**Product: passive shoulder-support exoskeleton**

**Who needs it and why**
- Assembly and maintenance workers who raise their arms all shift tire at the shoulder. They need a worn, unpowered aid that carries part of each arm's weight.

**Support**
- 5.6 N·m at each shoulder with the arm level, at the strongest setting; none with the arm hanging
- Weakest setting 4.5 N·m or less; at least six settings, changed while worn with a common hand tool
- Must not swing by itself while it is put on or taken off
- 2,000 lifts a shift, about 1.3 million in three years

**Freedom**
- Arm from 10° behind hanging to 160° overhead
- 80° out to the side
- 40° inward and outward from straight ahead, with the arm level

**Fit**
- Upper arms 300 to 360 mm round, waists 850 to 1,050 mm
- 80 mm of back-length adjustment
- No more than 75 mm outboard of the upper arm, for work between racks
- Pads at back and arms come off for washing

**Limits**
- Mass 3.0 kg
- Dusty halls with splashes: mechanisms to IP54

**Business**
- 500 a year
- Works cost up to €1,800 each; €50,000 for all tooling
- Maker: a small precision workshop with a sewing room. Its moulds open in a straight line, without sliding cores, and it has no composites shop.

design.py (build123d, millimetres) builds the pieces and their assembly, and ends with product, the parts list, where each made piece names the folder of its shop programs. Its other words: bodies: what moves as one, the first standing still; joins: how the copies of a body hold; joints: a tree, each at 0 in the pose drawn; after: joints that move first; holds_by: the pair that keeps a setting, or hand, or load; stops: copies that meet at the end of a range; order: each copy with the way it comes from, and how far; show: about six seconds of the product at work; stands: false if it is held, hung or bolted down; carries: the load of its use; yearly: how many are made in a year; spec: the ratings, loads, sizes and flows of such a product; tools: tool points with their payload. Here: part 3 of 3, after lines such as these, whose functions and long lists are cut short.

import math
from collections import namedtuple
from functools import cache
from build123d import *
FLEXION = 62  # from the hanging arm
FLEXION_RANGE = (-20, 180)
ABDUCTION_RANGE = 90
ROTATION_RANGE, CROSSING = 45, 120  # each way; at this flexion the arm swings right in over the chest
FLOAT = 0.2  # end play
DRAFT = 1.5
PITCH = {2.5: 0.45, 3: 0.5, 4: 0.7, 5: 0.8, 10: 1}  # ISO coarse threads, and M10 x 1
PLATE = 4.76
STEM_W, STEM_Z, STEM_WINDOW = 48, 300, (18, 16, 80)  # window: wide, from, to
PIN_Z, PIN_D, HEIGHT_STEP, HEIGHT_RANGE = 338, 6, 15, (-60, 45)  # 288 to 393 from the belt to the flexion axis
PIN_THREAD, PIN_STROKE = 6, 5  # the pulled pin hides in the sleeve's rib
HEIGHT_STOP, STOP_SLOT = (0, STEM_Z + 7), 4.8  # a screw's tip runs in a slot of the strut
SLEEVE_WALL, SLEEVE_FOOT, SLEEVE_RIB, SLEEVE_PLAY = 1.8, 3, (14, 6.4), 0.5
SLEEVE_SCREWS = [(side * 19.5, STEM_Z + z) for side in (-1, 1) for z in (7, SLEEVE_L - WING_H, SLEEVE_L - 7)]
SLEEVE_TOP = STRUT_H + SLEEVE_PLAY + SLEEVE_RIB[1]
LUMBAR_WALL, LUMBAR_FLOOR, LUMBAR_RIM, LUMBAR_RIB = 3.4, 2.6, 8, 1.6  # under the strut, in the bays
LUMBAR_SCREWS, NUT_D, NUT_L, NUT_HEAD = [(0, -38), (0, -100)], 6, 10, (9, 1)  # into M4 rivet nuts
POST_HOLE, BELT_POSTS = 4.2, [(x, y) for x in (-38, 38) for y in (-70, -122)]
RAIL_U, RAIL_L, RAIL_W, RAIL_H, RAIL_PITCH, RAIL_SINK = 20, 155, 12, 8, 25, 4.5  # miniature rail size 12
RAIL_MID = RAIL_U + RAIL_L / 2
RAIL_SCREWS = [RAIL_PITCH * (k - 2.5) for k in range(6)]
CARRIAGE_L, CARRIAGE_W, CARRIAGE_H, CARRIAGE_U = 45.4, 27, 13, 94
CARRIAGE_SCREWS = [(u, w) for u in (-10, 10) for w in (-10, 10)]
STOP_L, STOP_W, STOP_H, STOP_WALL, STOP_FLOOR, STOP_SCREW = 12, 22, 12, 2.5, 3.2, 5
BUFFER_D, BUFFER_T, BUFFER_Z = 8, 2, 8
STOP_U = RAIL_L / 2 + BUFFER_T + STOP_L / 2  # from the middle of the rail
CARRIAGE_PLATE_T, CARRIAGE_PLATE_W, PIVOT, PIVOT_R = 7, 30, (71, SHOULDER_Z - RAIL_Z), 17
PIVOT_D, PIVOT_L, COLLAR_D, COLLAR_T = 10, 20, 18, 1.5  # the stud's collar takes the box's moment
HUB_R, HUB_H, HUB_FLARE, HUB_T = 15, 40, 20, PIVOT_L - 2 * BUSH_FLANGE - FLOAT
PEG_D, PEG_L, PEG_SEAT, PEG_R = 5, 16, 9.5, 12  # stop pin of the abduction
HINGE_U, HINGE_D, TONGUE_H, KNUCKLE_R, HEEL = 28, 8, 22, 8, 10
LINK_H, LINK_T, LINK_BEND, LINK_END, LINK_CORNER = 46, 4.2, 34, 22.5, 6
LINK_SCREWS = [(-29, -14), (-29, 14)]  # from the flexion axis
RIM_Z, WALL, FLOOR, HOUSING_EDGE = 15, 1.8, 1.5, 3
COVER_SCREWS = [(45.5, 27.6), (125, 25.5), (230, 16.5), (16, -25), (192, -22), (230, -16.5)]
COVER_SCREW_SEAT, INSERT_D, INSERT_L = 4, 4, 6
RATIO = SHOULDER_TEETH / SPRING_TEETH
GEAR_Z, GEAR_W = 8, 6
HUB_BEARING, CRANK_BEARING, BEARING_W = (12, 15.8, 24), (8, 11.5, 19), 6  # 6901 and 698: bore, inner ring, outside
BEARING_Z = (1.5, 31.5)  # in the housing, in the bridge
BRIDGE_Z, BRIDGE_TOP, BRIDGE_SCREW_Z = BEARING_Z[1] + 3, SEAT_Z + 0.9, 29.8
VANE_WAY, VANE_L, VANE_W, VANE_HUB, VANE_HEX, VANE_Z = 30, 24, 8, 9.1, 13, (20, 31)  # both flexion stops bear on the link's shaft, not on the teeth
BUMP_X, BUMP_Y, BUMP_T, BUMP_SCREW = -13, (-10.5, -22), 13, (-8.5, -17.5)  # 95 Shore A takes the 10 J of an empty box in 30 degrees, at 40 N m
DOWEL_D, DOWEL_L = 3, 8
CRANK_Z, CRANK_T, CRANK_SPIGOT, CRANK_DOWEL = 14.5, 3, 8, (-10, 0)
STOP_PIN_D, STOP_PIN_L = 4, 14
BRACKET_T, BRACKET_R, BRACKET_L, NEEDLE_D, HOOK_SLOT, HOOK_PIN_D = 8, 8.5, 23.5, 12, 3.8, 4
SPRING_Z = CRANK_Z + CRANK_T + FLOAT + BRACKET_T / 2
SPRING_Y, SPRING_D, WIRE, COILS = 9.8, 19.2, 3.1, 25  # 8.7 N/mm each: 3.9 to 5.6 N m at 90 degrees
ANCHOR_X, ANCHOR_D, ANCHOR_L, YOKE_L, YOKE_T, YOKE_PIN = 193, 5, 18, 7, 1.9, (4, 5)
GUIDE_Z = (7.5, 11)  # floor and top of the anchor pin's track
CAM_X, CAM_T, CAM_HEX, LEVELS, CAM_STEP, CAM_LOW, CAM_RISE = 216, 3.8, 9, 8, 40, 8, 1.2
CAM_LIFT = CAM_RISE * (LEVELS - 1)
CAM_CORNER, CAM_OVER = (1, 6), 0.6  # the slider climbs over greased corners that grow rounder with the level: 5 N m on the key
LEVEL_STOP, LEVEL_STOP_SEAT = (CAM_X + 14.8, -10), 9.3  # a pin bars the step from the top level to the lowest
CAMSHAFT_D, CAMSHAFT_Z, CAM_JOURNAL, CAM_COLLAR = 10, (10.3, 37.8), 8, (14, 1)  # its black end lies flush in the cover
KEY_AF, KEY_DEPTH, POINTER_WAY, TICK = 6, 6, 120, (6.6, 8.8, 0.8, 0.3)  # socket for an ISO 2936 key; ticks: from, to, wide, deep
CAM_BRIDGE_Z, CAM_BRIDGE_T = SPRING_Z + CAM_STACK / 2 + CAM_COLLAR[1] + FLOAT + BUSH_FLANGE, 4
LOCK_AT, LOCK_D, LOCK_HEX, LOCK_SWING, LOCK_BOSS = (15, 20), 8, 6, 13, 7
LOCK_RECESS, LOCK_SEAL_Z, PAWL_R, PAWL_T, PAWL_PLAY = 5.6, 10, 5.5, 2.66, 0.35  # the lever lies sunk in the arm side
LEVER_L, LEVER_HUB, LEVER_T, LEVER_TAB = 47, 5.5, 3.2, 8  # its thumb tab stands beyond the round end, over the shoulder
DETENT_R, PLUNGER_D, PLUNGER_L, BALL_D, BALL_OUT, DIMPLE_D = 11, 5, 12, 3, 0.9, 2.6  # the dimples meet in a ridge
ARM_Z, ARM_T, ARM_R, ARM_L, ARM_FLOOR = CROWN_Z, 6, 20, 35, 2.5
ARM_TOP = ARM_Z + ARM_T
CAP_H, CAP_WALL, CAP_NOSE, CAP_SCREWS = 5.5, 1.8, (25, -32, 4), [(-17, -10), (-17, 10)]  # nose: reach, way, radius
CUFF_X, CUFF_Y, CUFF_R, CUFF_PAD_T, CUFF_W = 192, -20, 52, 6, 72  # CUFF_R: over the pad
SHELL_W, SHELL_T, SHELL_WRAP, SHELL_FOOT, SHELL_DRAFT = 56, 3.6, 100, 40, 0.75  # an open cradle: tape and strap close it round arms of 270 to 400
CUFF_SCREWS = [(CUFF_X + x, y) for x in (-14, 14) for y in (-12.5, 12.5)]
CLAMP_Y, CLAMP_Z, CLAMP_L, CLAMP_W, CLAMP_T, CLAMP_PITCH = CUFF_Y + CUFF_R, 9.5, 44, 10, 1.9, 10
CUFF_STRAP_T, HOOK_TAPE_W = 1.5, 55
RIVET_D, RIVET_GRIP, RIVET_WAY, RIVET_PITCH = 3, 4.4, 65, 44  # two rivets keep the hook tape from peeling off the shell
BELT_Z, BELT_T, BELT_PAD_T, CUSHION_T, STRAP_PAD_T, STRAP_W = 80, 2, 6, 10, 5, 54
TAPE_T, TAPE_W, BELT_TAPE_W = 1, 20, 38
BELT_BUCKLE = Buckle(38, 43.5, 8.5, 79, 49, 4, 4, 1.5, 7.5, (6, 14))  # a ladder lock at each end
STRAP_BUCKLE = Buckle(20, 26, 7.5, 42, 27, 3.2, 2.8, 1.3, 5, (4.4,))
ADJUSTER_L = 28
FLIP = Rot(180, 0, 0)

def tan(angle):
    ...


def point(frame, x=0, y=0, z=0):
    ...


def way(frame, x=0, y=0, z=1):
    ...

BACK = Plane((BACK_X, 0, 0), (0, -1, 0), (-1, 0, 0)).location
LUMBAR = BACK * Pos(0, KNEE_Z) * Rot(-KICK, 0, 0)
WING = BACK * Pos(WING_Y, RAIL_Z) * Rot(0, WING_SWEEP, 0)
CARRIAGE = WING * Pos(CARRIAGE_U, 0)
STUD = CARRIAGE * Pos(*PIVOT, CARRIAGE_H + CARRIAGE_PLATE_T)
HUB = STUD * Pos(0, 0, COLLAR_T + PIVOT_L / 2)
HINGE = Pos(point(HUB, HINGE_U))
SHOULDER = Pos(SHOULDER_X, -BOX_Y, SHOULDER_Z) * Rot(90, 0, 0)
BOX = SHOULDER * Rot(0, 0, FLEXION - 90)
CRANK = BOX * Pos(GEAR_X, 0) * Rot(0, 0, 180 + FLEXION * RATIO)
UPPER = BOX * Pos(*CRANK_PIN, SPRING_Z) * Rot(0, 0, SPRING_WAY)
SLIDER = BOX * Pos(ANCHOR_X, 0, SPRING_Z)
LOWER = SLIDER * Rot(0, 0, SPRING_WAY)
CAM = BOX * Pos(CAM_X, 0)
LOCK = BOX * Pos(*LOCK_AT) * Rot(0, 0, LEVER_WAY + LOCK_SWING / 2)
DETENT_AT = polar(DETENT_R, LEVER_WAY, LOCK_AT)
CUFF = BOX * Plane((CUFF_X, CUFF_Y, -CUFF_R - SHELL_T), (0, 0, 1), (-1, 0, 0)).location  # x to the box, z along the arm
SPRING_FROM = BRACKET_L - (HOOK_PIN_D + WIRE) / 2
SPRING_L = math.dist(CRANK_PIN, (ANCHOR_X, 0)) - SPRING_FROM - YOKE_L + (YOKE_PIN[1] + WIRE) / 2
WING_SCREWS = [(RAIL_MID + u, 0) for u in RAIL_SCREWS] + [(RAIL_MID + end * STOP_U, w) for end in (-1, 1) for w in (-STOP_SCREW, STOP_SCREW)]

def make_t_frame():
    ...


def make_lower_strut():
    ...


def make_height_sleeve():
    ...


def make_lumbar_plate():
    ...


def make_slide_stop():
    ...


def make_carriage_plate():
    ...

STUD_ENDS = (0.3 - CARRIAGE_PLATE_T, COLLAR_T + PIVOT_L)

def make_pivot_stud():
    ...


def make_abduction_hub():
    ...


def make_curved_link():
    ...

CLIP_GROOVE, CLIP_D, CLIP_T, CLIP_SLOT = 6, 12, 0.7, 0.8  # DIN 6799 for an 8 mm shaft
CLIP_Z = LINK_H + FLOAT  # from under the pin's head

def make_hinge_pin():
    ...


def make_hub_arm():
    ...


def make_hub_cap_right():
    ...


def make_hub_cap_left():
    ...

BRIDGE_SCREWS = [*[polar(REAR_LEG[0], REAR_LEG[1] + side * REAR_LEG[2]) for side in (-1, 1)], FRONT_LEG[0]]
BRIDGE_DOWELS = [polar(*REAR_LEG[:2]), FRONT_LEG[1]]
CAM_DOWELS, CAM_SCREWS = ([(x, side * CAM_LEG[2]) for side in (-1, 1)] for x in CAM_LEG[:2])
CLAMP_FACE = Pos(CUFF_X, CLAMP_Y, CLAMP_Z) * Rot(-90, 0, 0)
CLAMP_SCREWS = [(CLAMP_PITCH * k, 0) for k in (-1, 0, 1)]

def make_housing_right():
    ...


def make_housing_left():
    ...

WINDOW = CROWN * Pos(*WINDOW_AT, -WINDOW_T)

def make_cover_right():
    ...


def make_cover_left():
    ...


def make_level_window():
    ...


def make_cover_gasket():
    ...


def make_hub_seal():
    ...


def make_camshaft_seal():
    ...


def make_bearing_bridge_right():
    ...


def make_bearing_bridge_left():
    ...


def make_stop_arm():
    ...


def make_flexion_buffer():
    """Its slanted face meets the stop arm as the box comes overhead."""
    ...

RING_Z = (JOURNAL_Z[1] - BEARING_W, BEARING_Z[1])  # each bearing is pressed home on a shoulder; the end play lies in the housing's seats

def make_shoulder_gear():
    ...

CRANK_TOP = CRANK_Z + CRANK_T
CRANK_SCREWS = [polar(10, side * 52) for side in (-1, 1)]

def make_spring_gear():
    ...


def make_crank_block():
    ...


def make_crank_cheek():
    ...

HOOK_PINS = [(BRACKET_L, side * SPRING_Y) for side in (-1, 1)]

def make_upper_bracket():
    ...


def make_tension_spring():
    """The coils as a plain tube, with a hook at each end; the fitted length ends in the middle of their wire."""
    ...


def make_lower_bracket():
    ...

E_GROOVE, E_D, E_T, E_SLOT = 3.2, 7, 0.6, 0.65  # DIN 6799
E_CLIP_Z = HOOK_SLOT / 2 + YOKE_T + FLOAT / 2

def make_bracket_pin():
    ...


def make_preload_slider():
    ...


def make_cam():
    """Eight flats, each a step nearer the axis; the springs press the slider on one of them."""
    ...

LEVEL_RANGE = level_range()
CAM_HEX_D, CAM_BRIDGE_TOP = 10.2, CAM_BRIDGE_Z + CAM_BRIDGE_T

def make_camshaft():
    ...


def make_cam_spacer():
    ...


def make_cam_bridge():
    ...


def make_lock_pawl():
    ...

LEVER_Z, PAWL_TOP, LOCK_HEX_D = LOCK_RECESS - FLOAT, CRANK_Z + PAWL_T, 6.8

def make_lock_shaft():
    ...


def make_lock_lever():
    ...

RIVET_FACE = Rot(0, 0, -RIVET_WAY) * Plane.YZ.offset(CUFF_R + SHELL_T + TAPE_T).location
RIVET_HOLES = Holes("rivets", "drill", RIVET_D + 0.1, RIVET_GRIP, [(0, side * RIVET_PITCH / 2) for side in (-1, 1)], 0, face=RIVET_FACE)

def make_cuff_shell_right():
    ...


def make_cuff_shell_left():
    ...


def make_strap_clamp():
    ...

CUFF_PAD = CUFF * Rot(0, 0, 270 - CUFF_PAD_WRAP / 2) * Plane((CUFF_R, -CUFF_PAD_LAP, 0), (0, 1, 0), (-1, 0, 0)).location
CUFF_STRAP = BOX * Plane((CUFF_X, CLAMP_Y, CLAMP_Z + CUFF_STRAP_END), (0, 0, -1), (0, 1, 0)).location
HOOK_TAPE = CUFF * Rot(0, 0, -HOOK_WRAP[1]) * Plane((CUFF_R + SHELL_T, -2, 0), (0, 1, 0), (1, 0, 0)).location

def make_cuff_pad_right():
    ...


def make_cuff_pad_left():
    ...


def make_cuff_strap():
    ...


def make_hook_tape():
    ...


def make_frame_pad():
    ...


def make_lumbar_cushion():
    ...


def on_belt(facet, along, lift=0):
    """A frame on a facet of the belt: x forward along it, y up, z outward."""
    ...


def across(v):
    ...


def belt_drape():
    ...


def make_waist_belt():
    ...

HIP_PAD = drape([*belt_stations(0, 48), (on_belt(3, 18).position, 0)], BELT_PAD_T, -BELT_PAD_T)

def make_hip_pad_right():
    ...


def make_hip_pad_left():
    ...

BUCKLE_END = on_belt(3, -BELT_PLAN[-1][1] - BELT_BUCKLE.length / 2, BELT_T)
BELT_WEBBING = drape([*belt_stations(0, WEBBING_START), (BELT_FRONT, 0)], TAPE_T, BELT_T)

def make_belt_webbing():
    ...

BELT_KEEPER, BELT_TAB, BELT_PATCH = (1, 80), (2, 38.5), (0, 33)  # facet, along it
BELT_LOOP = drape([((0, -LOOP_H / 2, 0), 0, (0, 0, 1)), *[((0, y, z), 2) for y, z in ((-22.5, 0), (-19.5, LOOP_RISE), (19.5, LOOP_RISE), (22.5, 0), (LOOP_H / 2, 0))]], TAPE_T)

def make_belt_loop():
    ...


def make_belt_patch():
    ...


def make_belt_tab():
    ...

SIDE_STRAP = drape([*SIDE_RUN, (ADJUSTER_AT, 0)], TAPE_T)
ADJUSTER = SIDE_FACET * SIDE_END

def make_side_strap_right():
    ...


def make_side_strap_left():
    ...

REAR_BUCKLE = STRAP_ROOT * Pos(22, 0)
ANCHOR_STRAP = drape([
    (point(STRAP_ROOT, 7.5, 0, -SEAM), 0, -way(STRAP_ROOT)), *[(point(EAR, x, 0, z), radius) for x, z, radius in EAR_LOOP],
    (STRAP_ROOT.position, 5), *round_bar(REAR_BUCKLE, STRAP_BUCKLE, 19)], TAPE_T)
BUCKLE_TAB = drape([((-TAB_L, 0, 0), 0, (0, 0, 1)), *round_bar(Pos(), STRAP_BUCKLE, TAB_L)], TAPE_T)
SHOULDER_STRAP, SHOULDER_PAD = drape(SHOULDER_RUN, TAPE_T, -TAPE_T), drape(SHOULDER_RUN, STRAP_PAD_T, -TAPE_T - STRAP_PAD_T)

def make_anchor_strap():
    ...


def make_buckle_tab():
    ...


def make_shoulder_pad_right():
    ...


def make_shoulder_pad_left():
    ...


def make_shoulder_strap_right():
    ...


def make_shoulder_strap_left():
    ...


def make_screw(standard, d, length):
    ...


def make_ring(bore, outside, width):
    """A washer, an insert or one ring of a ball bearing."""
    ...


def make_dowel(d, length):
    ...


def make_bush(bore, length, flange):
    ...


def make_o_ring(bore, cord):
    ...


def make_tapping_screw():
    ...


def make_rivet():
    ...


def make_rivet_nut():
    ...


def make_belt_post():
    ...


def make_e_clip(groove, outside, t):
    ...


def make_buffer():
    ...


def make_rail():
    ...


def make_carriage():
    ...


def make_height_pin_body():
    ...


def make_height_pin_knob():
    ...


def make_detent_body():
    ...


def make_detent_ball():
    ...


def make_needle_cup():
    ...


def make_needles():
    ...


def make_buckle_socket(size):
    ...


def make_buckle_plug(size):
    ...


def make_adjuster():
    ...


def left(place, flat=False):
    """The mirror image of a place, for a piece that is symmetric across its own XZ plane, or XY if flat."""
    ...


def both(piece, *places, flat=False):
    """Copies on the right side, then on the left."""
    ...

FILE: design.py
def on(frame, spots, z=0, turn=Pos()):
    return [frame * Pos(x, y, z) * turn for x, y in spots]


RAIL = WING * Pos(RAIL_MID, 0)
STOPS = [RAIL * Rot(0, 0, turn) * Pos(STOP_U, 0) for turn in (180, 0)]
STOP_FACE = Pos(BUFFER_Z * tan(DRAFT) - STOP_L / 2, 0, BUFFER_Z) * Rot(0, 90 + DRAFT, 0)
SLIDE_RANGE = [RAIL_U + CARRIAGE_L / 2 - CARRIAGE_U, RAIL_U + RAIL_L - CARRIAGE_L / 2 - CARRIAGE_U]
HEIGHT_PIN = BACK * Pos(0, PIN_Z, SLEEVE_TOP)
DETENT = BOX * Pos(*DETENT_AT, LOCK_RECESS) * FLIP
YOKE_PINS = [(-YOKE_L, side * SPRING_Y) for side in (-1, 1)]
SPRINGS = [UPPER * Plane((SPRING_FROM, side * SPRING_Y, 0), (0, 1, 0), (1, 0, 0)).location for side in (-1, 1)]
CLAMP = BOX * CLAMP_FACE * Pos(0, 0, CUFF_STRAP_T)
LOCK_TIPS = [LOCK * Pos(0, 0, PAWL_TOP), LOCK * Pos(0, 0, LEVER_Z - LEVER_T) * FLIP]
STUD_TIPS = [STUD * Pos(0, 0, -CARRIAGE_PLATE_T) * FLIP, STUD * Pos(0, 0, STUD_ENDS[1])]
WASHER_3 = (3.2, 7, 0.5)  # ISO 7089
WASHER_5 = (5.3, 15, 1.2)  # ISO 7093

if __name__ == "__main__":
    assembly = Compound(children=[
        BACK * make_lower_strut(),  # Lower strut-1
        LUMBAR * Pos(0, 0, -LUMBAR_WALL) * make_lumbar_plate(),  # Lumbar plate-1
        *[place * make_rivet_nut() for place in on(LUMBAR, LUMBAR_SCREWS, 0, FLIP)],  # Rivet nut
        *[place * make_screw("ISO10642", 4, 12) for place in on(LUMBAR, LUMBAR_SCREWS, -LUMBAR_WALL, FLIP)],  # Lumbar screw
        BACK * Pos(*HEIGHT_STOP, -PLATE) * FLIP * make_screw("ISO7380", 4, 8),  # Height stop screw-1
        BACK * Pos(0, 0, -PLATE) * make_t_frame(),  # T-frame-1
        BACK * Pos(0, STEM_Z) * make_height_sleeve(),  # Height sleeve-1
        *[place * make_screw("ISO7380", 4, 8) for place in on(BACK, SLEEVE_SCREWS, SLEEVE_FOOT)],  # Sleeve screw
        HEIGHT_PIN * make_height_pin_body(),  # Height pin body-1
        HEIGHT_PIN * make_height_pin_knob(),  # Height pin plunger-1
        *both(make_rail(), RAIL),  # Rail
        *both(make_screw("ISO4762", 3, 8), *on(RAIL, [(u, 0) for u in RAIL_SCREWS], RAIL_H - RAIL_SINK)),  # Rail screw
        *both(make_slide_stop(), *STOPS),  # Slide stop
        *both(make_buffer(), *[stop * STOP_FACE for stop in STOPS]),  # Buffer
        *both(make_screw("ISO4762", 3, 8), *on(WING, WING_SCREWS[-4:], STOP_FLOOR)),  # Stop screw
        *both(make_carriage(), CARRIAGE),  # Carriage
        *both(make_carriage_plate(), CARRIAGE * Pos(0, 0, CARRIAGE_H + CARRIAGE_PLATE_T / 2), flat=True),  # Carriage plate
        *both(make_screw("ISO4762", 3, 10), *on(CARRIAGE, CARRIAGE_SCREWS, CARRIAGE_H + CARRIAGE_PLATE_T)),  # Carriage screw
        *both(make_pivot_stud(), STUD),  # Pivot stud
        *both(make_ring(*WASHER_5), *STUD_TIPS),  # Pivot washer
        *both(make_screw("ISO7380", 5, 8), *[tip * Pos(0, 0, WASHER_5[2]) for tip in STUD_TIPS]),  # Pivot screw
        *both(make_abduction_hub(), HUB),  # Abduction hub
        *both(make_bush(PIVOT_D, 7, 18), *[HUB * turn * Pos(0, 0, HUB_T / 2) for turn in (Pos(), FLIP)]),  # Pivot bush
        *both(make_dowel(PEG_D, PEG_L), HUB * Pos(PEG_R, 0, PEG_SEAT - HUB_T / 2) * FLIP),  # Abduction stop pin
        *both(make_bush(HINGE_D, 7.5, 15), *[HINGE * turn * Pos(0, 0, TONGUE_H / 2) for turn in (Pos(), FLIP)]),  # Hinge bush
        *both(make_curved_link(), HINGE, flat=True),  # Curved link
        *both(make_hinge_pin(), HINGE * Pos(0, 0, LINK_H / 2) * FLIP),  # Hinge pin
        *both(make_e_clip(CLIP_GROOVE, CLIP_D, CLIP_T), HINGE * Pos(0, 0, LINK_H / 2 - CLIP_Z - CLIP_SLOT)),  # Hinge clip
        *both(make_hub_arm(), SHOULDER * Pos(0, 0, ARM_Z)),  # Hub arm
        *both(make_screw("ISO7380", 5, 10), *on(SHOULDER, LINK_SCREWS, ARM_TOP + LINK_T)),  # Link screw
        *both(make_hub_seal(), BOX * Pos(0, 0, BRIDGE_TOP)),  # Hub seal
        *both(make_screw("ISO7380", 4, 10), SHOULDER * Pos(0, 0, ARM_TOP)),  # Centre screw
        SHOULDER * Pos(0, 0, ARM_TOP) * make_hub_cap_right(),  # Hub cap right-1
        left(SHOULDER * Pos(0, 0, ARM_TOP)) * make_hub_cap_left(),  # Hub cap left-1
        *both(make_screw("ISO7380", 2.5, 10), *on(SHOULDER, CAP_SCREWS, ARM_TOP + CAP_H)),  # Cap screw
        *both(make_shoulder_gear(), SHOULDER),  # Shoulder gear
        *both(make_stop_arm(), SHOULDER * Pos(0, 0, sum(VANE_Z) / 2), flat=True),  # Stop arm
        *both(make_flexion_buffer(), BOX * Pos(0, 0, BEARING_Z[1] - BUMP_T / 2), flat=True),  # Flexion buffer
        *both(make_tapping_screw(), BOX * Pos(*BUMP_SCREW, BRIDGE_Z)),  # Buffer screw
        BOX * make_housing_right(),  # Housing right-1
        left(BOX) * make_housing_left(),  # Housing left-1
        BOX * make_cover_right(),  # Cover right-1
        left(BOX) * make_cover_left(),  # Cover left-1
        *both(make_level_window(), BOX * WINDOW),  # Level window
        *both(make_cover_gasket(), BOX * Pos(0, 0, RIM_Z)),  # Cover gasket
        *both(make_ring(3, INSERT_D, -INSERT_L), *on(BOX, COVER_SCREWS, RIM_Z, FLIP)),  # Insert
        *both(make_screw("ISO4762", 3, 16), *on(BOX, COVER_SCREWS, COVER_SCREW_SEAT, FLIP)),  # Cover screw
        BOX * make_bearing_bridge_right(),  # Bearing bridge right-1
        left(BOX) * make_bearing_bridge_left(),  # Bearing bridge left-1
        *both(make_dowel(DOWEL_D, DOWEL_L), *on(BOX, BRIDGE_DOWELS + CAM_DOWELS, RIM_Z - 4.5)),  # Dowel
        *both(make_screw("ISO4762", 3, 20), *on(BOX, BRIDGE_SCREWS + CAM_SCREWS, BRIDGE_SCREW_Z)),  # Bridge screw
        *both(make_ring(*HUB_BEARING[:2], BEARING_W), *[BOX * Pos(0, 0, z) for z in RING_Z]),  # Flexion bearing inner ring
        *both(make_ring(HUB_BEARING[1] + 0.1, HUB_BEARING[2], BEARING_W), *[BOX * Pos(0, 0, z) for z in RING_Z]),  # Flexion bearing outer ring
        *both(make_ring(*CRANK_BEARING[:2], BEARING_W), *[CRANK * Pos(0, 0, z) for z in RING_Z]),  # Crank bearing inner ring
        *both(make_ring(CRANK_BEARING[1] + 0.1, CRANK_BEARING[2], BEARING_W), *[CRANK * Pos(0, 0, z) for z in RING_Z]),  # Crank bearing outer ring
        *both(make_spring_gear(), CRANK),  # Spring gear
        *both(make_dowel(STOP_PIN_D, DOWEL_L), CRANK * Pos(*CRANK_DOWEL, CRANK_TOP - FLOAT - DOWEL_L)),  # Crank dowel
        *both(make_crank_block(), CRANK),  # Crank block
        *both(make_screw("ISO10642", 4, 8), *on(CRANK, CRANK_SCREWS, CRANK_TOP - FLOAT / 2)),  # Crank screw
        *both(make_crank_cheek(), CRANK),  # Crank cheek
        *both(make_upper_bracket(), UPPER),  # Upper bracket
        *both(make_needle_cup(), UPPER * Pos(0, 0, -BRACKET_T / 2)),  # Needle bearing cup
        *both(make_needles(), UPPER * Pos(0, 0, -BRACKET_T / 2)),  # Needle bearing needles
        *both(make_dowel(HOOK_PIN_D, BRACKET_T), *on(UPPER, HOOK_PINS, -BRACKET_T / 2)),  # Hook pin
        *both(make_tension_spring(), *SPRINGS),  # Tension spring
        *both(make_lower_bracket(), *[LOWER * turn * Pos(0, 0, HOOK_SLOT / 2) for turn in (FLIP, Pos())]),  # Lower bracket
        *both(make_bracket_pin(), *on(LOWER, YOKE_PINS)),  # Bracket pin
        *both(make_e_clip(E_GROOVE, E_D, E_T), *on(LOWER * FLIP, YOKE_PINS, E_CLIP_Z), *on(LOWER, YOKE_PINS, E_CLIP_Z)),  # E-clip
        *both(make_preload_slider(), SLIDER),  # Preload slider
        *both(make_dowel(ANCHOR_D, ANCHOR_L), BOX * Pos(ANCHOR_X, 0, GUIDE_Z[0] + 0.6)),  # Anchor pin
        *both(make_camshaft(), CAM * Rot(0, 0, POINTER_WAY)),  # Camshaft
        *both(make_cam(), *[CAM * Pos(0, 0, SPRING_Z + side * (HOOK_SLOT + CAM_T) / 2) for side in (-1, 1)], flat=True),  # Cam
        *both(make_cam_spacer(), CAM * Pos(0, 0, SPRING_Z - HOOK_SLOT / 2)),  # Cam spacer
        *both(make_camshaft_seal(), CAM * Pos(0, 0, CAM_BRIDGE_TOP)),  # Camshaft seal
        *both(make_bush(CAM_JOURNAL, 5.5, 15), CAM * Pos(0, 0, RIM_Z)),  # Housing bush
        *both(make_bush(CAMSHAFT_D, 5, 18), CAM * Pos(0, 0, CAM_BRIDGE_Z) * FLIP),  # Bridge bush
        *both(make_dowel(STOP_PIN_D, STOP_PIN_L), BOX * Pos(*LEVEL_STOP, RIM_Z - LEVEL_STOP_SEAT)),  # Level stop pin
        *both(make_cam_bridge(), BOX),  # Cam bridge
        *both(make_lock_shaft(), LOCK),  # Lock shaft
        *both(make_o_ring(6.3, 1), LOCK * Pos(0, 0, LOCK_SEAL_Z)),  # Lock seal
        *[place * make_lock_pawl() for place in (LOCK * Pos(0, 0, CRANK_Z), left(LOCK * Pos(0, 0, PAWL_TOP), flat=True))],  # Lock pawl
        *both(make_lock_lever(), LOCK * Pos(0, 0, LEVER_Z) * FLIP),  # Lock lever
        *both(make_ring(*WASHER_3), *LOCK_TIPS),  # Lock washer
        *both(make_screw("ISO7380", 3, 5), *[tip * Pos(0, 0, WASHER_3[2]) for tip in LOCK_TIPS]),  # Lock screw
        *both(make_detent_body(), DETENT),  # Ball plunger body
        *both(make_detent_ball(), DETENT),  # Ball plunger ball
        CUFF * make_cuff_shell_right(),  # Cuff shell right-1
        left(CUFF) * make_cuff_shell_left(),  # Cuff shell left-1
        *both(make_screw("ISO10642", 4, 10), *on(BOX, CUFF_SCREWS, -SHELL_T, FLIP)),  # Cuff screw
        CUFF_PAD * make_cuff_pad_right(),  # Cuff pad right-1
        left(CUFF_PAD) * make_cuff_pad_left(),  # Cuff pad left-1
        *both(make_hook_tape(), HOOK_TAPE),  # Hook tape
        *both(make_rivet(), *on(CUFF * RIVET_FACE, RIVET_HOLES.spots)),  # Cuff rivet

        *both(make_cuff_strap(), CUFF_STRAP),  # Cuff strap
        *both(make_strap_clamp(), CLAMP),  # Strap clamp
        *both(make_screw("ISO7380", 3, 8), *on(CLAMP, CLAMP_SCREWS, CLAMP_T)),  # Clamp screw
        BACK * Pos(0, 0, -PLATE - CUSHION_T) * make_frame_pad(),  # Frame pad-1
        belt_drape().place * make_waist_belt(),  # Waist belt-1
        *[place * make_belt_post() for place in on(LUMBAR, BELT_POSTS, -LUMBAR_WALL - BELT_T, FLIP)],  # Belt post
        *[place * make_screw("ISO7380", 3, 4) for place in on(LUMBAR, BELT_POSTS, LUMBAR_FLOOR - LUMBAR_WALL)],  # Belt screw
        LUMBAR * Pos(0, 0, -LUMBAR_WALL - BELT_T - CUSHION_T) * make_lumbar_cushion(),  # Lumbar cushion-1
        HIP_PAD.place * make_hip_pad_right(),  # Hip pad right-1
        left(HIP_PAD.place) * make_hip_pad_left(),  # Hip pad left-1
        *both(make_belt_webbing(), BELT_WEBBING.place),  # Belt webbing
        *both(make_belt_patch(), on_belt(*BELT_PATCH, BELT_T + TAPE_T)),  # Belt patch
        *both(make_belt_loop(), on_belt(*BELT_KEEPER, BELT_T) * BELT_LOOP.place),  # Belt loop
        *[place * BELT_LOOP.place * make_belt_tab() for place in (on_belt(*BELT_TAB, BELT_T), left(on_belt(*BELT_TAB, BELT_T)))],  # Belt tab
        BUCKLE_END * make_buckle_socket(BELT_BUCKLE),  # Belt buckle socket-1
        BUCKLE_END * make_buckle_plug(BELT_BUCKLE),  # Belt buckle plug-1
        *both(make_anchor_strap(), ANCHOR_STRAP.place),  # Anchor strap
        *both(make_buckle_socket(STRAP_BUCKLE), REAR_BUCKLE),  # Rear buckle socket
        *both(make_buckle_plug(STRAP_BUCKLE), REAR_BUCKLE),  # Rear buckle plug
        *both(make_buckle_tab(), *[end * Pos(x, 0) * Rot(0, 0, 180) * BUCKLE_TAB.place for end, x in ((REAR_BUCKLE, STRAP_BUCKLE.length), (ADJUSTER, ADJUSTER_L))]),  # Buckle tab
        SHOULDER_STRAP.place * make_shoulder_strap_right(),  # Shoulder strap right-1
        left(SHOULDER_STRAP.place) * make_shoulder_strap_left(),  # Shoulder strap left-1
        SHOULDER_PAD.place * make_shoulder_pad_right(),  # Shoulder pad right-1
        left(SHOULDER_PAD.place) * make_shoulder_pad_left(),  # Shoulder pad left-1
        *both(make_adjuster(), ADJUSTER),  # Strap adjuster
        SIDE_STRAP.place * make_side_strap_right(),  # Side strap right-1
        left(SIDE_STRAP.place) * make_side_strap_left(),  # Side strap left-1
    ])


# ---- The product
def made(material, finish, *names):
    return {name: {"folder": name.lower().replace(" ", "_").replace("-", "_"), "material": material, "finish": finish} for name in names}


def bought(name, material, finish, grams, **more):
    return {"bought": name, "material": material, "finish": finish, "grams": grams, **more}


def bush(size, grams):
    return bought(f"flanged plain bush {size}, plastic", "filled pa6 with solid lubricant", "dark grey plastic", grams)


def thread(male, d, start, end):
    return {"male": male, "d": d, "pitch": PITCH[d], "from": start, "to": end}


def put(copies, frame, direction=(0, 0, 1), travel=40):
    return {"put": copies if isinstance(copies, list) else [copies], "from": way(frame, *direction), "travel": travel}


def threaded(*copies):
    return [{"put": [copy], "in_place": "threaded"} for copy in copies]


IN = (0, 0, -1)
ANODISED, MATT, CLOTH, TAPE, BLACK = "#34373a anodised", "#33373b plastic", "#26292d fabric", "#1b1d20 fabric", "blackened steel"
RAIL_NAME = f"profile rail and carriage miniature 12, long, {RAIL_L} long, 3.72 kN"
PIN_NAME = "mini index plunger M10x1, pin 6, travel 5, spring return 5 to 14 N"
DETENT_NAME = "ball plunger M5 x 12, slot, steel, 6 to 12 N, thread lock"
NEEDLE_NAME = "needle roller bearing HK 0808 with drawn cup, 8 x 12 x 8"
PIECES = {
    **made("aluminium 5052-H32", ANODISED, "Strap clamp"),
    **made("aluminium 6061-T6", ANODISED, "Lower strut", "Height sleeve", "Housing right", "Housing left"),
    **made("aluminium 7075-T6", ANODISED, "T-frame", "Curved link", "Carriage plate", "Abduction hub", "Hub arm"),
    **made("aluminium 7075-T6", "aluminium", "Bearing bridge right", "Bearing bridge left", "Cam bridge", "Upper bracket", "Stop arm"),
    **made("alloy steel 42CrMo4", "steel", "Shoulder gear", "Spring gear", "Crank cheek", "Preload slider", "Cam"),
    **made("case-hardening steel 16MnCr5", "steel", "Crank block"),
    **made("stainless steel 420", "stainless steel", "Pivot stud", "Hinge pin", "Lock shaft"),  # bar, bought tempered to 800 MPa
    **made("stainless steel 420", BLACK, "Camshaft"),
    **made("stainless steel 303", "stainless steel", "Bracket pin"),
    **made("stainless steel 304", "stainless steel", "Lower bracket"),
    **made("steel C45", "steel", "Lock pawl"),
    **made("phosphor bronze", "bronze", "Cam spacer"),
    **made("spring steel", "steel", "Tension spring"),
    **made("PC-ABS", MATT, "Cover right", "Cover left", "Hub cap right", "Hub cap left"),
    **made("PA6-GF30", "black plastic", "Lumbar plate", "Cuff shell right", "Cuff shell left", "Slide stop", "Lock lever"),
    **made("PC", "#24272b smoked plastic", "Level window"),
    **made("TPU", "black rubber", "Flexion buffer"),  # 95 Shore A
    **made("foam", "black rubber", "Cover gasket", "Hub seal", "Camshaft seal"),  # closed-cell neoprene, self-adhesive
    **made("foam", CLOTH, "Frame pad", "Lumbar cushion", "Hip pad right", "Hip pad left", "Cuff pad right", "Cuff pad left", "Shoulder pad right", "Shoulder pad left"),  # faced with mesh
    **made("fabric", CLOTH, "Waist belt", "Belt patch", "Belt tab", "Cuff strap", "Shoulder strap right", "Shoulder strap left"),
    **made("fabric", TAPE, "Belt webbing", "Belt loop", "Hook tape", "Anchor strap", "Buckle tab", "Side strap right", "Side strap left"),
    **{name: {"bought": f"{size}, thread lock", "finish": "stainless steel"} for name, size in {
        "Link screw": "ISO7380 M5x10", "Clamp screw": "ISO7380 M3x8", "Belt screw": "ISO7380 M3x4"}.items()},
    **{name: {"bought": f"{size}, nylon patch", "finish": "stainless steel"} for name, size in {  # thread lock would crack the cap
        "Centre screw": "ISO7380 M4x10", "Cap screw": "ISO7380 M2.5x10"}.items()},
    **{name: {"bought": f"{size}, thread lock", "finish": BLACK} for name, size in {
        "Lumbar screw": "ISO10642 M4x12", "Crank screw": "ISO10642 M4x8", "Cuff screw": "ISO10642 M4x10",
        "Height stop screw": "ISO7380 M4x8", "Sleeve screw": "ISO7380 M4x8", "Pivot screw": "ISO7380 M5x8",
        "Lock screw": "ISO7380 M3x5", "Rail screw": "ISO4762 M3x8", "Stop screw": "ISO4762 M3x8", "Carriage screw": "ISO4762 M3x10",
        "Bridge screw": "ISO4762 M3x20"}.items()},
    **{name: {"bought": size, "finish": BLACK} for name, size in {
        "Lock washer": "ISO7089 M3", "Buffer screw": "TAPPING 2.9x13", "E-clip": "DIN6799 3.2", "Hinge clip": "DIN6799 6"}.items()},
    **{name: {"bought": size} for name, size in {
        "Cuff rivet": f"RIVET {RIVET_D}x{RIVET_GRIP}", "Dowel": "ISO2338 3x8", "Hook pin": "ISO2338 4x8", "Crank dowel": "ISO2338 4x8", "Insert": "INSERT M3x6", "Buffer": "FOOT 8x2",
        "Flexion bearing inner ring": "BEARING 6901", "Flexion bearing outer ring": "BEARING 6901",
        "Crank bearing inner ring": "BEARING 698", "Crank bearing outer ring": "BEARING 698", "Lock seal": "ORING 6.3x1"}.items()},
    "Rivet nut": bought("blind rivet nut M4, flat head, sheet 0.5-3, steel", "zinc steel", "zinc steel", 1.38, threads=[thread(False, 4, (0, 0, -5.5), (0, 0, -NUT_L))]),
    "Abduction stop pin": bought("hardened dowel pin 5 m6 x 16, steel, ISO 8734", "hardened steel", "ground steel", 2.4),
    "Level stop pin": bought("hardened dowel pin 4 m6 x 14, steel, ISO 8734", "hardened steel", "ground steel", 1.4),
    "Anchor pin": bought("hardened dowel pin 5 m6 x 18, steel, ISO 8734", "hardened steel", "ground steel", 2.7),
    "Rail": bought(RAIL_NAME, "bearing steel", "ground steel", 100),
    "Carriage": bought(RAIL_NAME, "bearing steel", "ground steel", 54, threads=[thread(False, 3, (*spot, CARRIAGE_H), (*spot, CARRIAGE_H - 3.5)) for spot in CARRIAGE_SCREWS]),
    "Pivot washer": bought("large washer 5.3 x 15 x 1.2, ISO 7093", "steel", BLACK, 1.45),
    "Cover screw": bought("sealing screw M3 x 16, socket head with an O-ring under it, nylon patch", "stainless steel", BLACK, 1.1, threads=[thread(True, 3, (0, 0, 0), (0, 0, -16))]),
    "Belt post": bought("slotted binding post M3, barrel 4 x 4, head 9", "stainless steel", "stainless steel", 0.65, threads=[thread(False, 3, (0, 0, -4), (0, 0, 0.2))]),
    "Pivot bush": bush("10 x 12 x 7, flange 18", 0.56),
    "Hinge bush": bush("8 x 10 x 7.5, flange 15", 0.45),
    "Housing bush": bush("8 x 10 x 5.5, flange 15", 0.37),
    "Bridge bush": bush("10 x 12 x 5, flange 18", 0.46),
    "Needle bearing cup": bought(NEEDLE_NAME, "case-hardened sheet steel", "bright steel", 1.49),
    "Needle bearing needles": bought(NEEDLE_NAME, "bearing steel 100Cr6 needles in a steel cage", "bright steel", 1.22),
    "Height pin body": bought(PIN_NAME, "zinc steel", "zinc steel", 5, threads=[thread(True, 10, (0, 0, 0), (0, 0, -PIN_THREAD))]),
    "Height pin plunger": bought(PIN_NAME, "steel pin with a pa6 knob", "black plastic", 8),
    "Ball plunger body": bought(DETENT_NAME, "mild steel", BLACK, 1.4, threads=[thread(True, PLUNGER_D, (0, 0, -PLUNGER_L), (0, 0, 0))]),
    "Ball plunger ball": bought(DETENT_NAME, "hardened steel", "hardened steel", 0.11),
    "Belt buckle socket": bought("black acetal dual-adjust side-release buckle for 38 mm webbing", "pom", "black plastic", 8),
    "Belt buckle plug": bought("black acetal dual-adjust side-release buckle for 38 mm webbing", "pom", "black plastic", 7.2),
    "Rear buckle socket": bought("black acetal side-release buckle for 20 mm webbing", "pom", "black plastic", 2.1),
    "Rear buckle plug": bought("black acetal side-release buckle for 20 mm webbing", "pom", "black plastic", 1.9),
    "Strap adjuster": bought("ladder-lock strap adjuster 20 mm, acetal, black", "pom", "black plastic", 2.2),
}


def arm(hand):
    """Bodies, joins, joints and order of one side."""
    k = ("right", "left").index(hand)
    turn = -1 if k else 1  # a mirror turns hinges the other way
    at = lambda frame: left(frame) if k else frame
    box, wing, hub, upper, upright = at(BOX), at(WING), at(HUB), at(UPPER), Pos()
    one = lambda name: f"{name}-{k + 1}"
    many = lambda name, count: [f"{name}-{k * count + n + 1}" for n in range(count)]
    own = lambda name: f"{name} {hand}-1"
    my = lambda name: f"{hand} {name}"

    def hinge(name, parent, child, frame, direction=(0, 0, 1), **more):
        return {"name": my(name), "type": "hinge", "on": my(parent), "moves": my(child), "at": at(frame).position, "axis": way(at(frame), *direction) * turn, **more}

    def slide(name, parent, child, frame, direction, **more):
        return {"name": my(name), "type": "slide", "on": parent, "moves": my(child), "at": at(frame).position, "axis": way(at(frame), *direction), **more}

    housing, cover, bridge, strap = own("Housing"), own("Cover"), own("Bearing bridge"), own("Shoulder strap")
    hub_in, hub_out, crank_in, crank_out = (many(f"{a} bearing {b} ring", 2) for a in ("Flexion", "Crank") for b in ("inner", "outer"))
    stops, buffers, springs, plates, cams, tabs = (many(name, 2) for name in ("Slide stop", "Buffer", "Tension spring", "Lower bracket", "Cam", "Buckle tab"))
    pivot_bushes, hinge_bushes, washers, lock_screws = (many(name, 2) for name in ("Pivot bush", "Hinge bush", "Lock washer", "Lock screw"))
    pivot_washers, pivot_screws = many("Pivot washer", 2), many("Pivot screw", 2)
    clips, bridge_screws, rail_screws = many("E-clip", 4), many("Bridge screw", 5), many("Rail screw", len(RAIL_SCREWS))
    flexion = [limit - FLEXION for limit in FLEXION_RANGE]
    crossing = {my("slide"): SLIDE_RANGE[1], my("preload"): 0, my("flexion"): CROSSING - FLEXION}  # the carriage runs out as the arm swings in
    back = {my("flexion"): flexion[0]}  # the box is swung back to be locked
    return {
        "back": [
            one("Rail"), *rail_screws, *stops, *buffers, *many("Stop screw", 4), strap, own("Shoulder pad"), *tabs,
            *map(one, ("Anchor strap", "Rear buckle socket", "Rear buckle plug", "Strap adjuster"))],
        "bodies": {
            my("carriage"): [*map(one, ("Carriage", "Carriage plate", "Pivot stud")), *pivot_washers, *pivot_screws, *many("Carriage screw", 4)],
            my("hub"): [one("Abduction hub"), one("Abduction stop pin"), *pivot_bushes, *hinge_bushes],
            my("link"): [
                *map(one, ("Curved link", "Hinge pin", "Hinge clip", "Hub arm", "Centre screw", "Shoulder gear", "Stop arm")),
                own("Hub cap"), *many("Link screw", 2), *many("Cap screw", 2), *hub_in],
            my("box"): [
                housing, cover, bridge, *hub_out, *crank_out, *bridge_screws, *many("Insert", 6), *many("Cover screw", 6), *many("Dowel", 4),
                *many("Cuff screw", 4), *many("Cuff rivet", 2), *many("Clamp screw", 3), *map(one, ("Level window", "Cover gasket", "Housing bush", "Bridge bush", "Cam bridge",
                "Level stop pin", "Ball plunger body", "Flexion buffer", "Buffer screw", "Hub seal", "Camshaft seal", "Hook tape", "Cuff strap", "Strap clamp")),
                own("Cuff shell"), own("Cuff pad")],
            my("crankshaft"): [*map(one, ("Spring gear", "Crank dowel", "Crank block", "Crank cheek", "Needle bearing needles")), *many("Crank screw", 2), *crank_in],  # the needles roll on the pin
            my("upper bracket"): [one("Upper bracket"), one("Needle bearing cup"), *many("Hook pin", 2)],
            my("lower bracket"): [*plates, *many("Bracket pin", 2), *clips, *springs],  # the springs hang between both brackets
            my("slider"): [one("Preload slider"), one("Anchor pin")],
            my("selector"): [one("Camshaft"), *cams, one("Cam spacer")],
            my("pawl"): [*map(one, ("Lock shaft", "Lock seal", "Lock pawl", "Lock lever")), *washers, *lock_screws],
            my("ball"): [one("Ball plunger ball")],
        },
        "joins": [
            *[[pad, stop, "glue"] for pad, stop in zip(buffers, stops)],
            *[[copy, one("Abduction hub"), "press"] for copy in (*pivot_bushes, *hinge_bushes, one("Abduction stop pin"))],  # bushes are sold oversize
            *[[copy, housing, "press"] for copy in (one("Housing bush"), one("Level stop pin"), *many("Dowel", 4))],
            *[[ring, one(shaft), "press"] for ring, shaft in zip(hub_in + crank_in, ("Shoulder gear", "Shoulder gear", "Spring gear", "Crank cheek"))],  # the outer rings are shut in by housing and bridge
            [one("Crank dowel"), one("Spring gear"), "press"], [one("Crank cheek"), one("Crank block"), "press"], [one("Stop arm"), one("Shoulder gear"), "press"],
            *[[copy, one("Upper bracket"), "press"] for copy in (one("Needle bearing cup"), *many("Hook pin", 2))],
            [one("Anchor pin"), one("Preload slider"), "press"], [one("Bridge bush"), one("Cam bridge"), "press"],
            *[[insert, cover, "press"] for insert in many("Insert", 6)],  # knurled and set hot
            [one("Level window"), cover, "glue"], [one("Cover gasket"), housing, "glue"],
            [one("Hub seal"), bridge, "glue"], [one("Camshaft seal"), one("Cam bridge"), "glue"],
            [own("Hip pad"), "Waist belt-1", "glue"], [own("Shoulder pad"), strap, "glue"],  # laminated
            [one("Hook tape"), own("Cuff shell"), "glue"],
            [own("Cuff pad"), own("Cuff shell"), "glue"],  # on hook-and-loop, and peels off for washing
            *[[copy, "Waist belt-1", "sew"] for copy in (own("Side strap"), one("Belt webbing"), one("Belt tab"), one("Belt loop"))], [one("Belt patch"), one("Belt webbing"), "sew"],
            *[[tab, strap, "sew"] for tab in tabs], [one("Anchor strap"), one("Rear buckle socket"), "sew"],
            [tabs[0], one("Rear buckle plug"), "sew"], [tabs[1], one("Strap adjuster"), "sew"],
        ],
        "joints": [
            slide("slide", "back", "carriage", CARRIAGE * Pos(0, 0, RAIL_H), (1, 0, 0), range=SLIDE_RANGE, holds_by="hand"),
            hinge("abduction", "carriage", "hub", HUB, range=[0, ABDUCTION_RANGE], holds_by="hand"),
            hinge("rotation", "hub", "link", HINGE, range=[-ROTATION_RANGE, ROTATION_RANGE], holds_by="hand", after=crossing),
            hinge("flexion", "link", "box", BOX * Pos(0, 0, SPRING_Z), range=flexion, holds_by="hand", after={my("preload"): 0}),  # the cams hold the slider
            hinge("spring gear", "box", "crankshaft", CRANK * Pos(0, 0, GEAR_Z)),
            hinge("crank pin", "crankshaft", "upper bracket", UPPER),
            slide("spring stretch", my("upper bracket"), "lower bracket", SPRINGS[0] * Pos(0, 0, SPRING_L / 2), (0, 0, 1)),  # no guide, only the taut springs
            slide("preload", my("box"), "slider", SLIDER, (1, 0, 0), range=[-CAM_LIFT, CAM_OVER], after={**back, my("level"): CAM_STEP * (LEVELS - 1)},
                  holds_by=[one("Preload slider"), cams[0]]),  # the cams move it as the level is turned
            hinge("level", "box", "selector", CAM * Pos(0, 0, SPRING_Z), range=LEVEL_RANGE, after={**back, my("preload"): CAM_OVER}, holds_by=[cams[0], one("Preload slider")]),
            hinge("lock", "box", "pawl", LOCK * Pos(0, 0, LOCK_SEAL_Z), range=[-LOCK_SWING, 0], after={**back, my("preload"): 0}, holds_by=[one("Ball plunger ball"), one("Lock lever")]),
            slide("detent", my("box"), "ball", DETENT, IN, range=[0, BALL_OUT]),
        ],
        "stops": [
            *[{"joint": my("slide"), "at": end, "between": [one("Carriage"), pad]} for end, pad in zip(SLIDE_RANGE, buffers)],
            *[{"joint": my("abduction"), "at": end, "between": [one("Abduction stop pin"), one("Carriage plate")]} for end in (0, ABDUCTION_RANGE)],
            *[{"joint": my("rotation"), "at": end * ROTATION_RANGE, "between": [one("Curved link"), one("Abduction hub")]} for end in (-1, 1)],
            *[{"joint": my("flexion"), "at": end, "between": [one("Stop arm"), stop]} for end, stop in zip(flexion, (bridge, one("Flexion buffer")))],
            *[{"joint": my("level"), "at": end, "between": [cams[0], one("Level stop pin")]} for end in LEVEL_RANGE],
        ],
        "loops": [{"between": [my("lower bracket"), my("slider")], "at": at(LOWER).position, "axis": way(box)}],
        "couples": [{"follows": my("spring gear"), "drive": my("flexion"), "ratio": RATIO, "between": [one("Spring gear"), one("Shoulder gear")], "planet": True}],
        "followers": [{"joint": my("detent"), "between": [one("Ball plunger ball"), one("Lock lever")], "toward": -1}],
        "springs": [{"copy": copy, "from": [my("upper bracket"), at(place).position], "to": [my("lower bracket"), point(at(place), 0, 0, SPRING_L)]} for copy, place in zip(springs, SPRINGS)],
        "slings": [[own("Side strap"), "belt", "back"]],
        "order": [
            put([one("Rail"), one("Carriage")], wing), put(rail_screws[:2], wing),
            {**put(rail_screws[2:], wing), "aside": {one("Carriage"): way(wing, SLIDE_RANGE[0], 0, 0)}},
            put(stops, wing), put(many("Stop screw", 4), wing), put(buffers, wing),
            {"group": my("hub"), "steps": [
                {"put": [one("Abduction hub")]}, put(pivot_bushes[0], hub), put([pivot_bushes[1], one("Abduction stop pin")], hub, IN),
                put(hinge_bushes[0], upright), put(hinge_bushes[1], upright, IN)]},
            {"group": my("pivot"), "steps": [
                {"put": [one("Carriage plate")]}, put(one("Pivot stud"), hub), put(pivot_washers[0], hub, IN), put(pivot_screws[0], hub, IN),
                put("@" + my("hub"), hub), put(pivot_washers[1], hub), put(pivot_screws[1], hub)]},
            put("@" + my("pivot"), wing), put(many("Carriage screw", 4), wing),
            put(one("Curved link"), hub, (1, 0, 0)), put(one("Hinge pin"), upright, travel=60), put(one("Hinge clip"), upright, (-1, 0, 0)),
            # Each ball bearing is pressed on by its inner ring while its shaft stands on the anvil.
            {"group": my("crankshaft"), "steps": [
                {"put": [one("Spring gear")]}, put(one("Crank dowel"), box), put([crank_in[0], crank_out[0]], box, IN),
                put(one("Crank block"), box), put(many("Crank screw", 2), box)]},
            {"group": my("cheek"), "steps": [{"put": [one("Crank cheek")]}, put([crank_in[1], crank_out[1]], box)]},
            {"group": my("yoke"), "steps": [{"put": [plates[0]]}, put(many("Bracket pin", 2), box), put(clips[:2], upper, (-1, 0, 0))]},
            {"group": my("spring pack"), "steps": [  # on the bench, over an anvil: the pins go in through the hooks of the slack springs
                {"put": [one("Upper bracket")]}, put([one("Needle bearing cup"), one("Needle bearing needles")], box),
                put(springs, upper, (1, 0, 0)), put(many("Hook pin", 2), box), put("@" + my("yoke"), box, IN), put(one("Preload slider"), box),
                put(plates[1], box), put(clips[2:], upper, (1, 0, 0)), put(one("Anchor pin"), box),
                put("@" + my("crankshaft"), box, IN), put("@" + my("cheek"), box)]},
            {"group": my("shaft"), "steps": [
                {"put": [one("Shoulder gear")]}, put(one("Stop arm"), box), put([hub_in[1], hub_out[1]], box), put([hub_in[0], hub_out[0]], box, IN)]},
            {"group": my("pawl"), "steps": [
                {"put": [one("Lock shaft")]}, put(one("Lock seal"), box), put(one("Lock pawl"), box), put(washers[0], box), put(lock_screws[0], box)]},
            {"group": my("camshaft"), "steps": [{"put": [one("Camshaft")]}, put(cams[1], box, IN), put(one("Cam spacer"), box, IN)]},
            {"group": my("cam bridge"), "steps": [{"put": [one("Cam bridge")]}, put(one("Bridge bush"), box, IN)]},
            {"group": my("cover"), "steps": [{"put": [cover]}, put(many("Insert", 6), box, IN), put(one("Level window"), box)]},
            {"group": my("cuff"), "steps": [{"put": [own("Cuff shell")]}, put(one("Hook tape"), box, (0, -turn, 0)), put(many("Cuff rivet", 2), at(CUFF * RIVET_FACE))]},
            {"group": my("box"), "steps": [
                {"put": [housing]}, put([one("Housing bush"), one("Level stop pin"), *many("Dowel", 4)], box), put([one("Ball plunger body"), one("Ball plunger ball")], box),
                # The pack goes in slack, with the cams on their lowest flat and the crank pin toward them; there the timing dimples meet.
                put(cams[0], box), put("@" + my("spring pack"), box, travel=50), put("@" + my("camshaft"), box),
                put("@" + my("pawl"), box, travel=50), put(one("Lock lever"), box, IN), put(washers[1], box, IN), put(lock_screws[1], box, IN),
                put("@" + my("shaft"), box, travel=50), put("@" + my("cam bridge"), box), put(bridge_screws[3:], box), put(bridge, box), put(bridge_screws[:3], box),
                # With both bridges on, turning the shaft back stretches the springs and makes room for the buffer.
                put(one("Flexion buffer"), box, (0, -turn, 0)), put(one("Buffer screw"), box),
                put([one("Cover gasket"), one("Hub seal"), one("Camshaft seal")], box), put("@" + my("cover"), box), put(many("Cover screw", 6), box, IN),
                put(one("Hub arm"), box), put(one("Centre screw"), box), put(own("Hub cap"), box), put(many("Cap screw", 2), box),
                put("@" + my("cuff"), box, IN), put(many("Cuff screw", 4), box, IN),
                put(own("Cuff pad"), box, (1, 0, 0), 90), put(one("Cuff strap"), box, (1, 0, 0), 90),
                put(one("Strap clamp"), box, (0, turn, 0)), put(many("Clamp screw", 3), box, (0, turn, 0))]},
            put("@" + my("box"), upright, (1, 0, 0), 60), put(many("Link screw", 2), box),
        ],
        "harness": [
            {"group": my("strap"), "steps": [
                {"put": [strap]}, put(own("Shoulder pad"), upright, (-0.5, 0.8 * turn, -0.3), 80),
                put([one("Rear buckle socket"), one("Rear buckle plug")], at(REAR_BUCKLE)), put(one("Strap adjuster"), at(ADJUSTER)),
                *threaded(*tabs)]},
            put("@" + my("strap"), upright), *threaded(one("Anchor strap")),
        ],
        "belt": [
            put(own("Hip pad"), upright, IN, 120), *threaded(one("Belt webbing"), own("Side strap")),
            *[put(one(name), at(on_belt(*spot))) for name, spot in (("Belt patch", BELT_PATCH), ("Belt loop", BELT_KEEPER), ("Belt tab", BELT_TAB))],
        ],
    }


RIGHT, LEFT = arm("right"), arm("left")
RIVET_NUTS = [f"Rivet nut-{n + 1}" for n in range(len(LUMBAR_SCREWS))]
PEAK_TORQUE = 5.6  # N m a side, at the top level
CUFF_FORCE = round(PEAK_TORQUE * 1000 / CUFF_X)


def move(seconds, **joints):
    joints = {"slide": 0, "abduction": 0, "rotation": 0, "preload": 0, **joints}
    return {"move": {f"{hand} {joint}": value for joint, value in joints.items() for hand in ("right", "left")}, "seconds": seconds}


# It is purely mechanical: no supply, motor, sensor, board or cable.
product = {
    "name": "Passive shoulder support exoskeleton",
    "yearly": 500,
    "pieces": PIECES,
    "bodies": {
        "belt": ["Lower strut-1"],
        "back": ["T-frame-1", "Height sleeve-1", "Height stop screw-1", "Height pin body-1", "Frame pad-1", *[f"Sleeve screw-{n + 1}" for n in range(6)], *RIGHT["back"], *LEFT["back"]],
        "height pin": ["Height pin plunger-1"],
        **RIGHT["bodies"], **LEFT["bodies"],
    },
    "joins": [
        ["Frame pad-1", "T-frame-1", "glue"], ["Lumbar cushion-1", "Waist belt-1", "glue"],  # on hook-and-loop, and peel off for washing
        *[[nut, "Lower strut-1", "crimp"] for nut in RIVET_NUTS], *RIGHT["joins"], *LEFT["joins"],
    ],
    "joints": [
        {"name": "back height", "type": "slide", "on": "belt", "moves": "back", "at": point(BACK, 0, PIN_Z), "axis": [0, 0, 1], "range": HEIGHT_RANGE,
         "after": {"pull pin": PIN_STROKE}, "holds_by": ["Height pin plunger-1", "Lower strut-1"]},
        {"name": "pull pin", "type": "slide", "on": "back", "moves": "height pin", "at": HEIGHT_PIN.position, "axis": way(BACK), "range": [0, PIN_STROKE]},
        *RIGHT["joints"], *LEFT["joints"],
    ],
    "stops": [*[{"joint": "back height", "at": end, "between": ["Height stop screw-1", "Lower strut-1"]} for end in HEIGHT_RANGE], *RIGHT["stops"], *LEFT["stops"]],
    **{key: RIGHT[key] + LEFT[key] for key in ("loops", "couples", "followers", "springs", "slings")},
    "order": [
        {"put": ["Lower strut-1"]}, put(RIVET_NUTS, LUMBAR, IN), put("Lumbar plate-1", LUMBAR, IN), put(["Lumbar screw-1", "Lumbar screw-2"], LUMBAR, IN),
        put("T-frame-1", BACK, IN), put("Height stop screw-1", BACK, IN), put("Height sleeve-1", BACK),
        put([f"Sleeve screw-{n + 1}" for n in range(6)], BACK), put(["Height pin body-1", "Height pin plunger-1"], BACK),
        *RIGHT["harness"], *LEFT["harness"], *RIGHT["order"], *LEFT["order"], put("Frame pad-1", BACK, IN),
        put("Waist belt-1", LUMBAR, IN), put([f"Belt post-{n + 1}" for n in range(4)], LUMBAR, IN),
        put([f"Belt screw-{n + 1}" for n in range(4)], LUMBAR), put("Lumbar cushion-1", LUMBAR, IN),
        put(["Belt buckle socket-1", "Belt buckle plug-1"], BUCKLE_END), *RIGHT["belt"], *LEFT["belt"],
    ],
    "tools": [{"on": f"Cuff shell {hand}-1", "at": side(point(CUFF, 0, -CUFF_R)), "payload_kg": round(CUFF_FORCE / 9.81, 1)} for hand, side in (("right", Vector), ("left", across))],
    "show": [
        move(1, flexion=-FLEXION), move(1.6, flexion=100), move(1, flexion=60, rotation=30, slide=52),
        move(1.2, flexion=28, rotation=-30, slide=-48), move(1, flexion=-30, rotation=-10, abduction=55, slide=-10),
        move(1, flexion=0),
    ],
    "carries": [{"on": [f"Cuff shell {hand}-1"], "newtons": CUFF_FORCE} for hand in ("right", "left")],
    "spec": {"grams": 3000, "ip": 54},
    "stands": False,  # it is worn
}
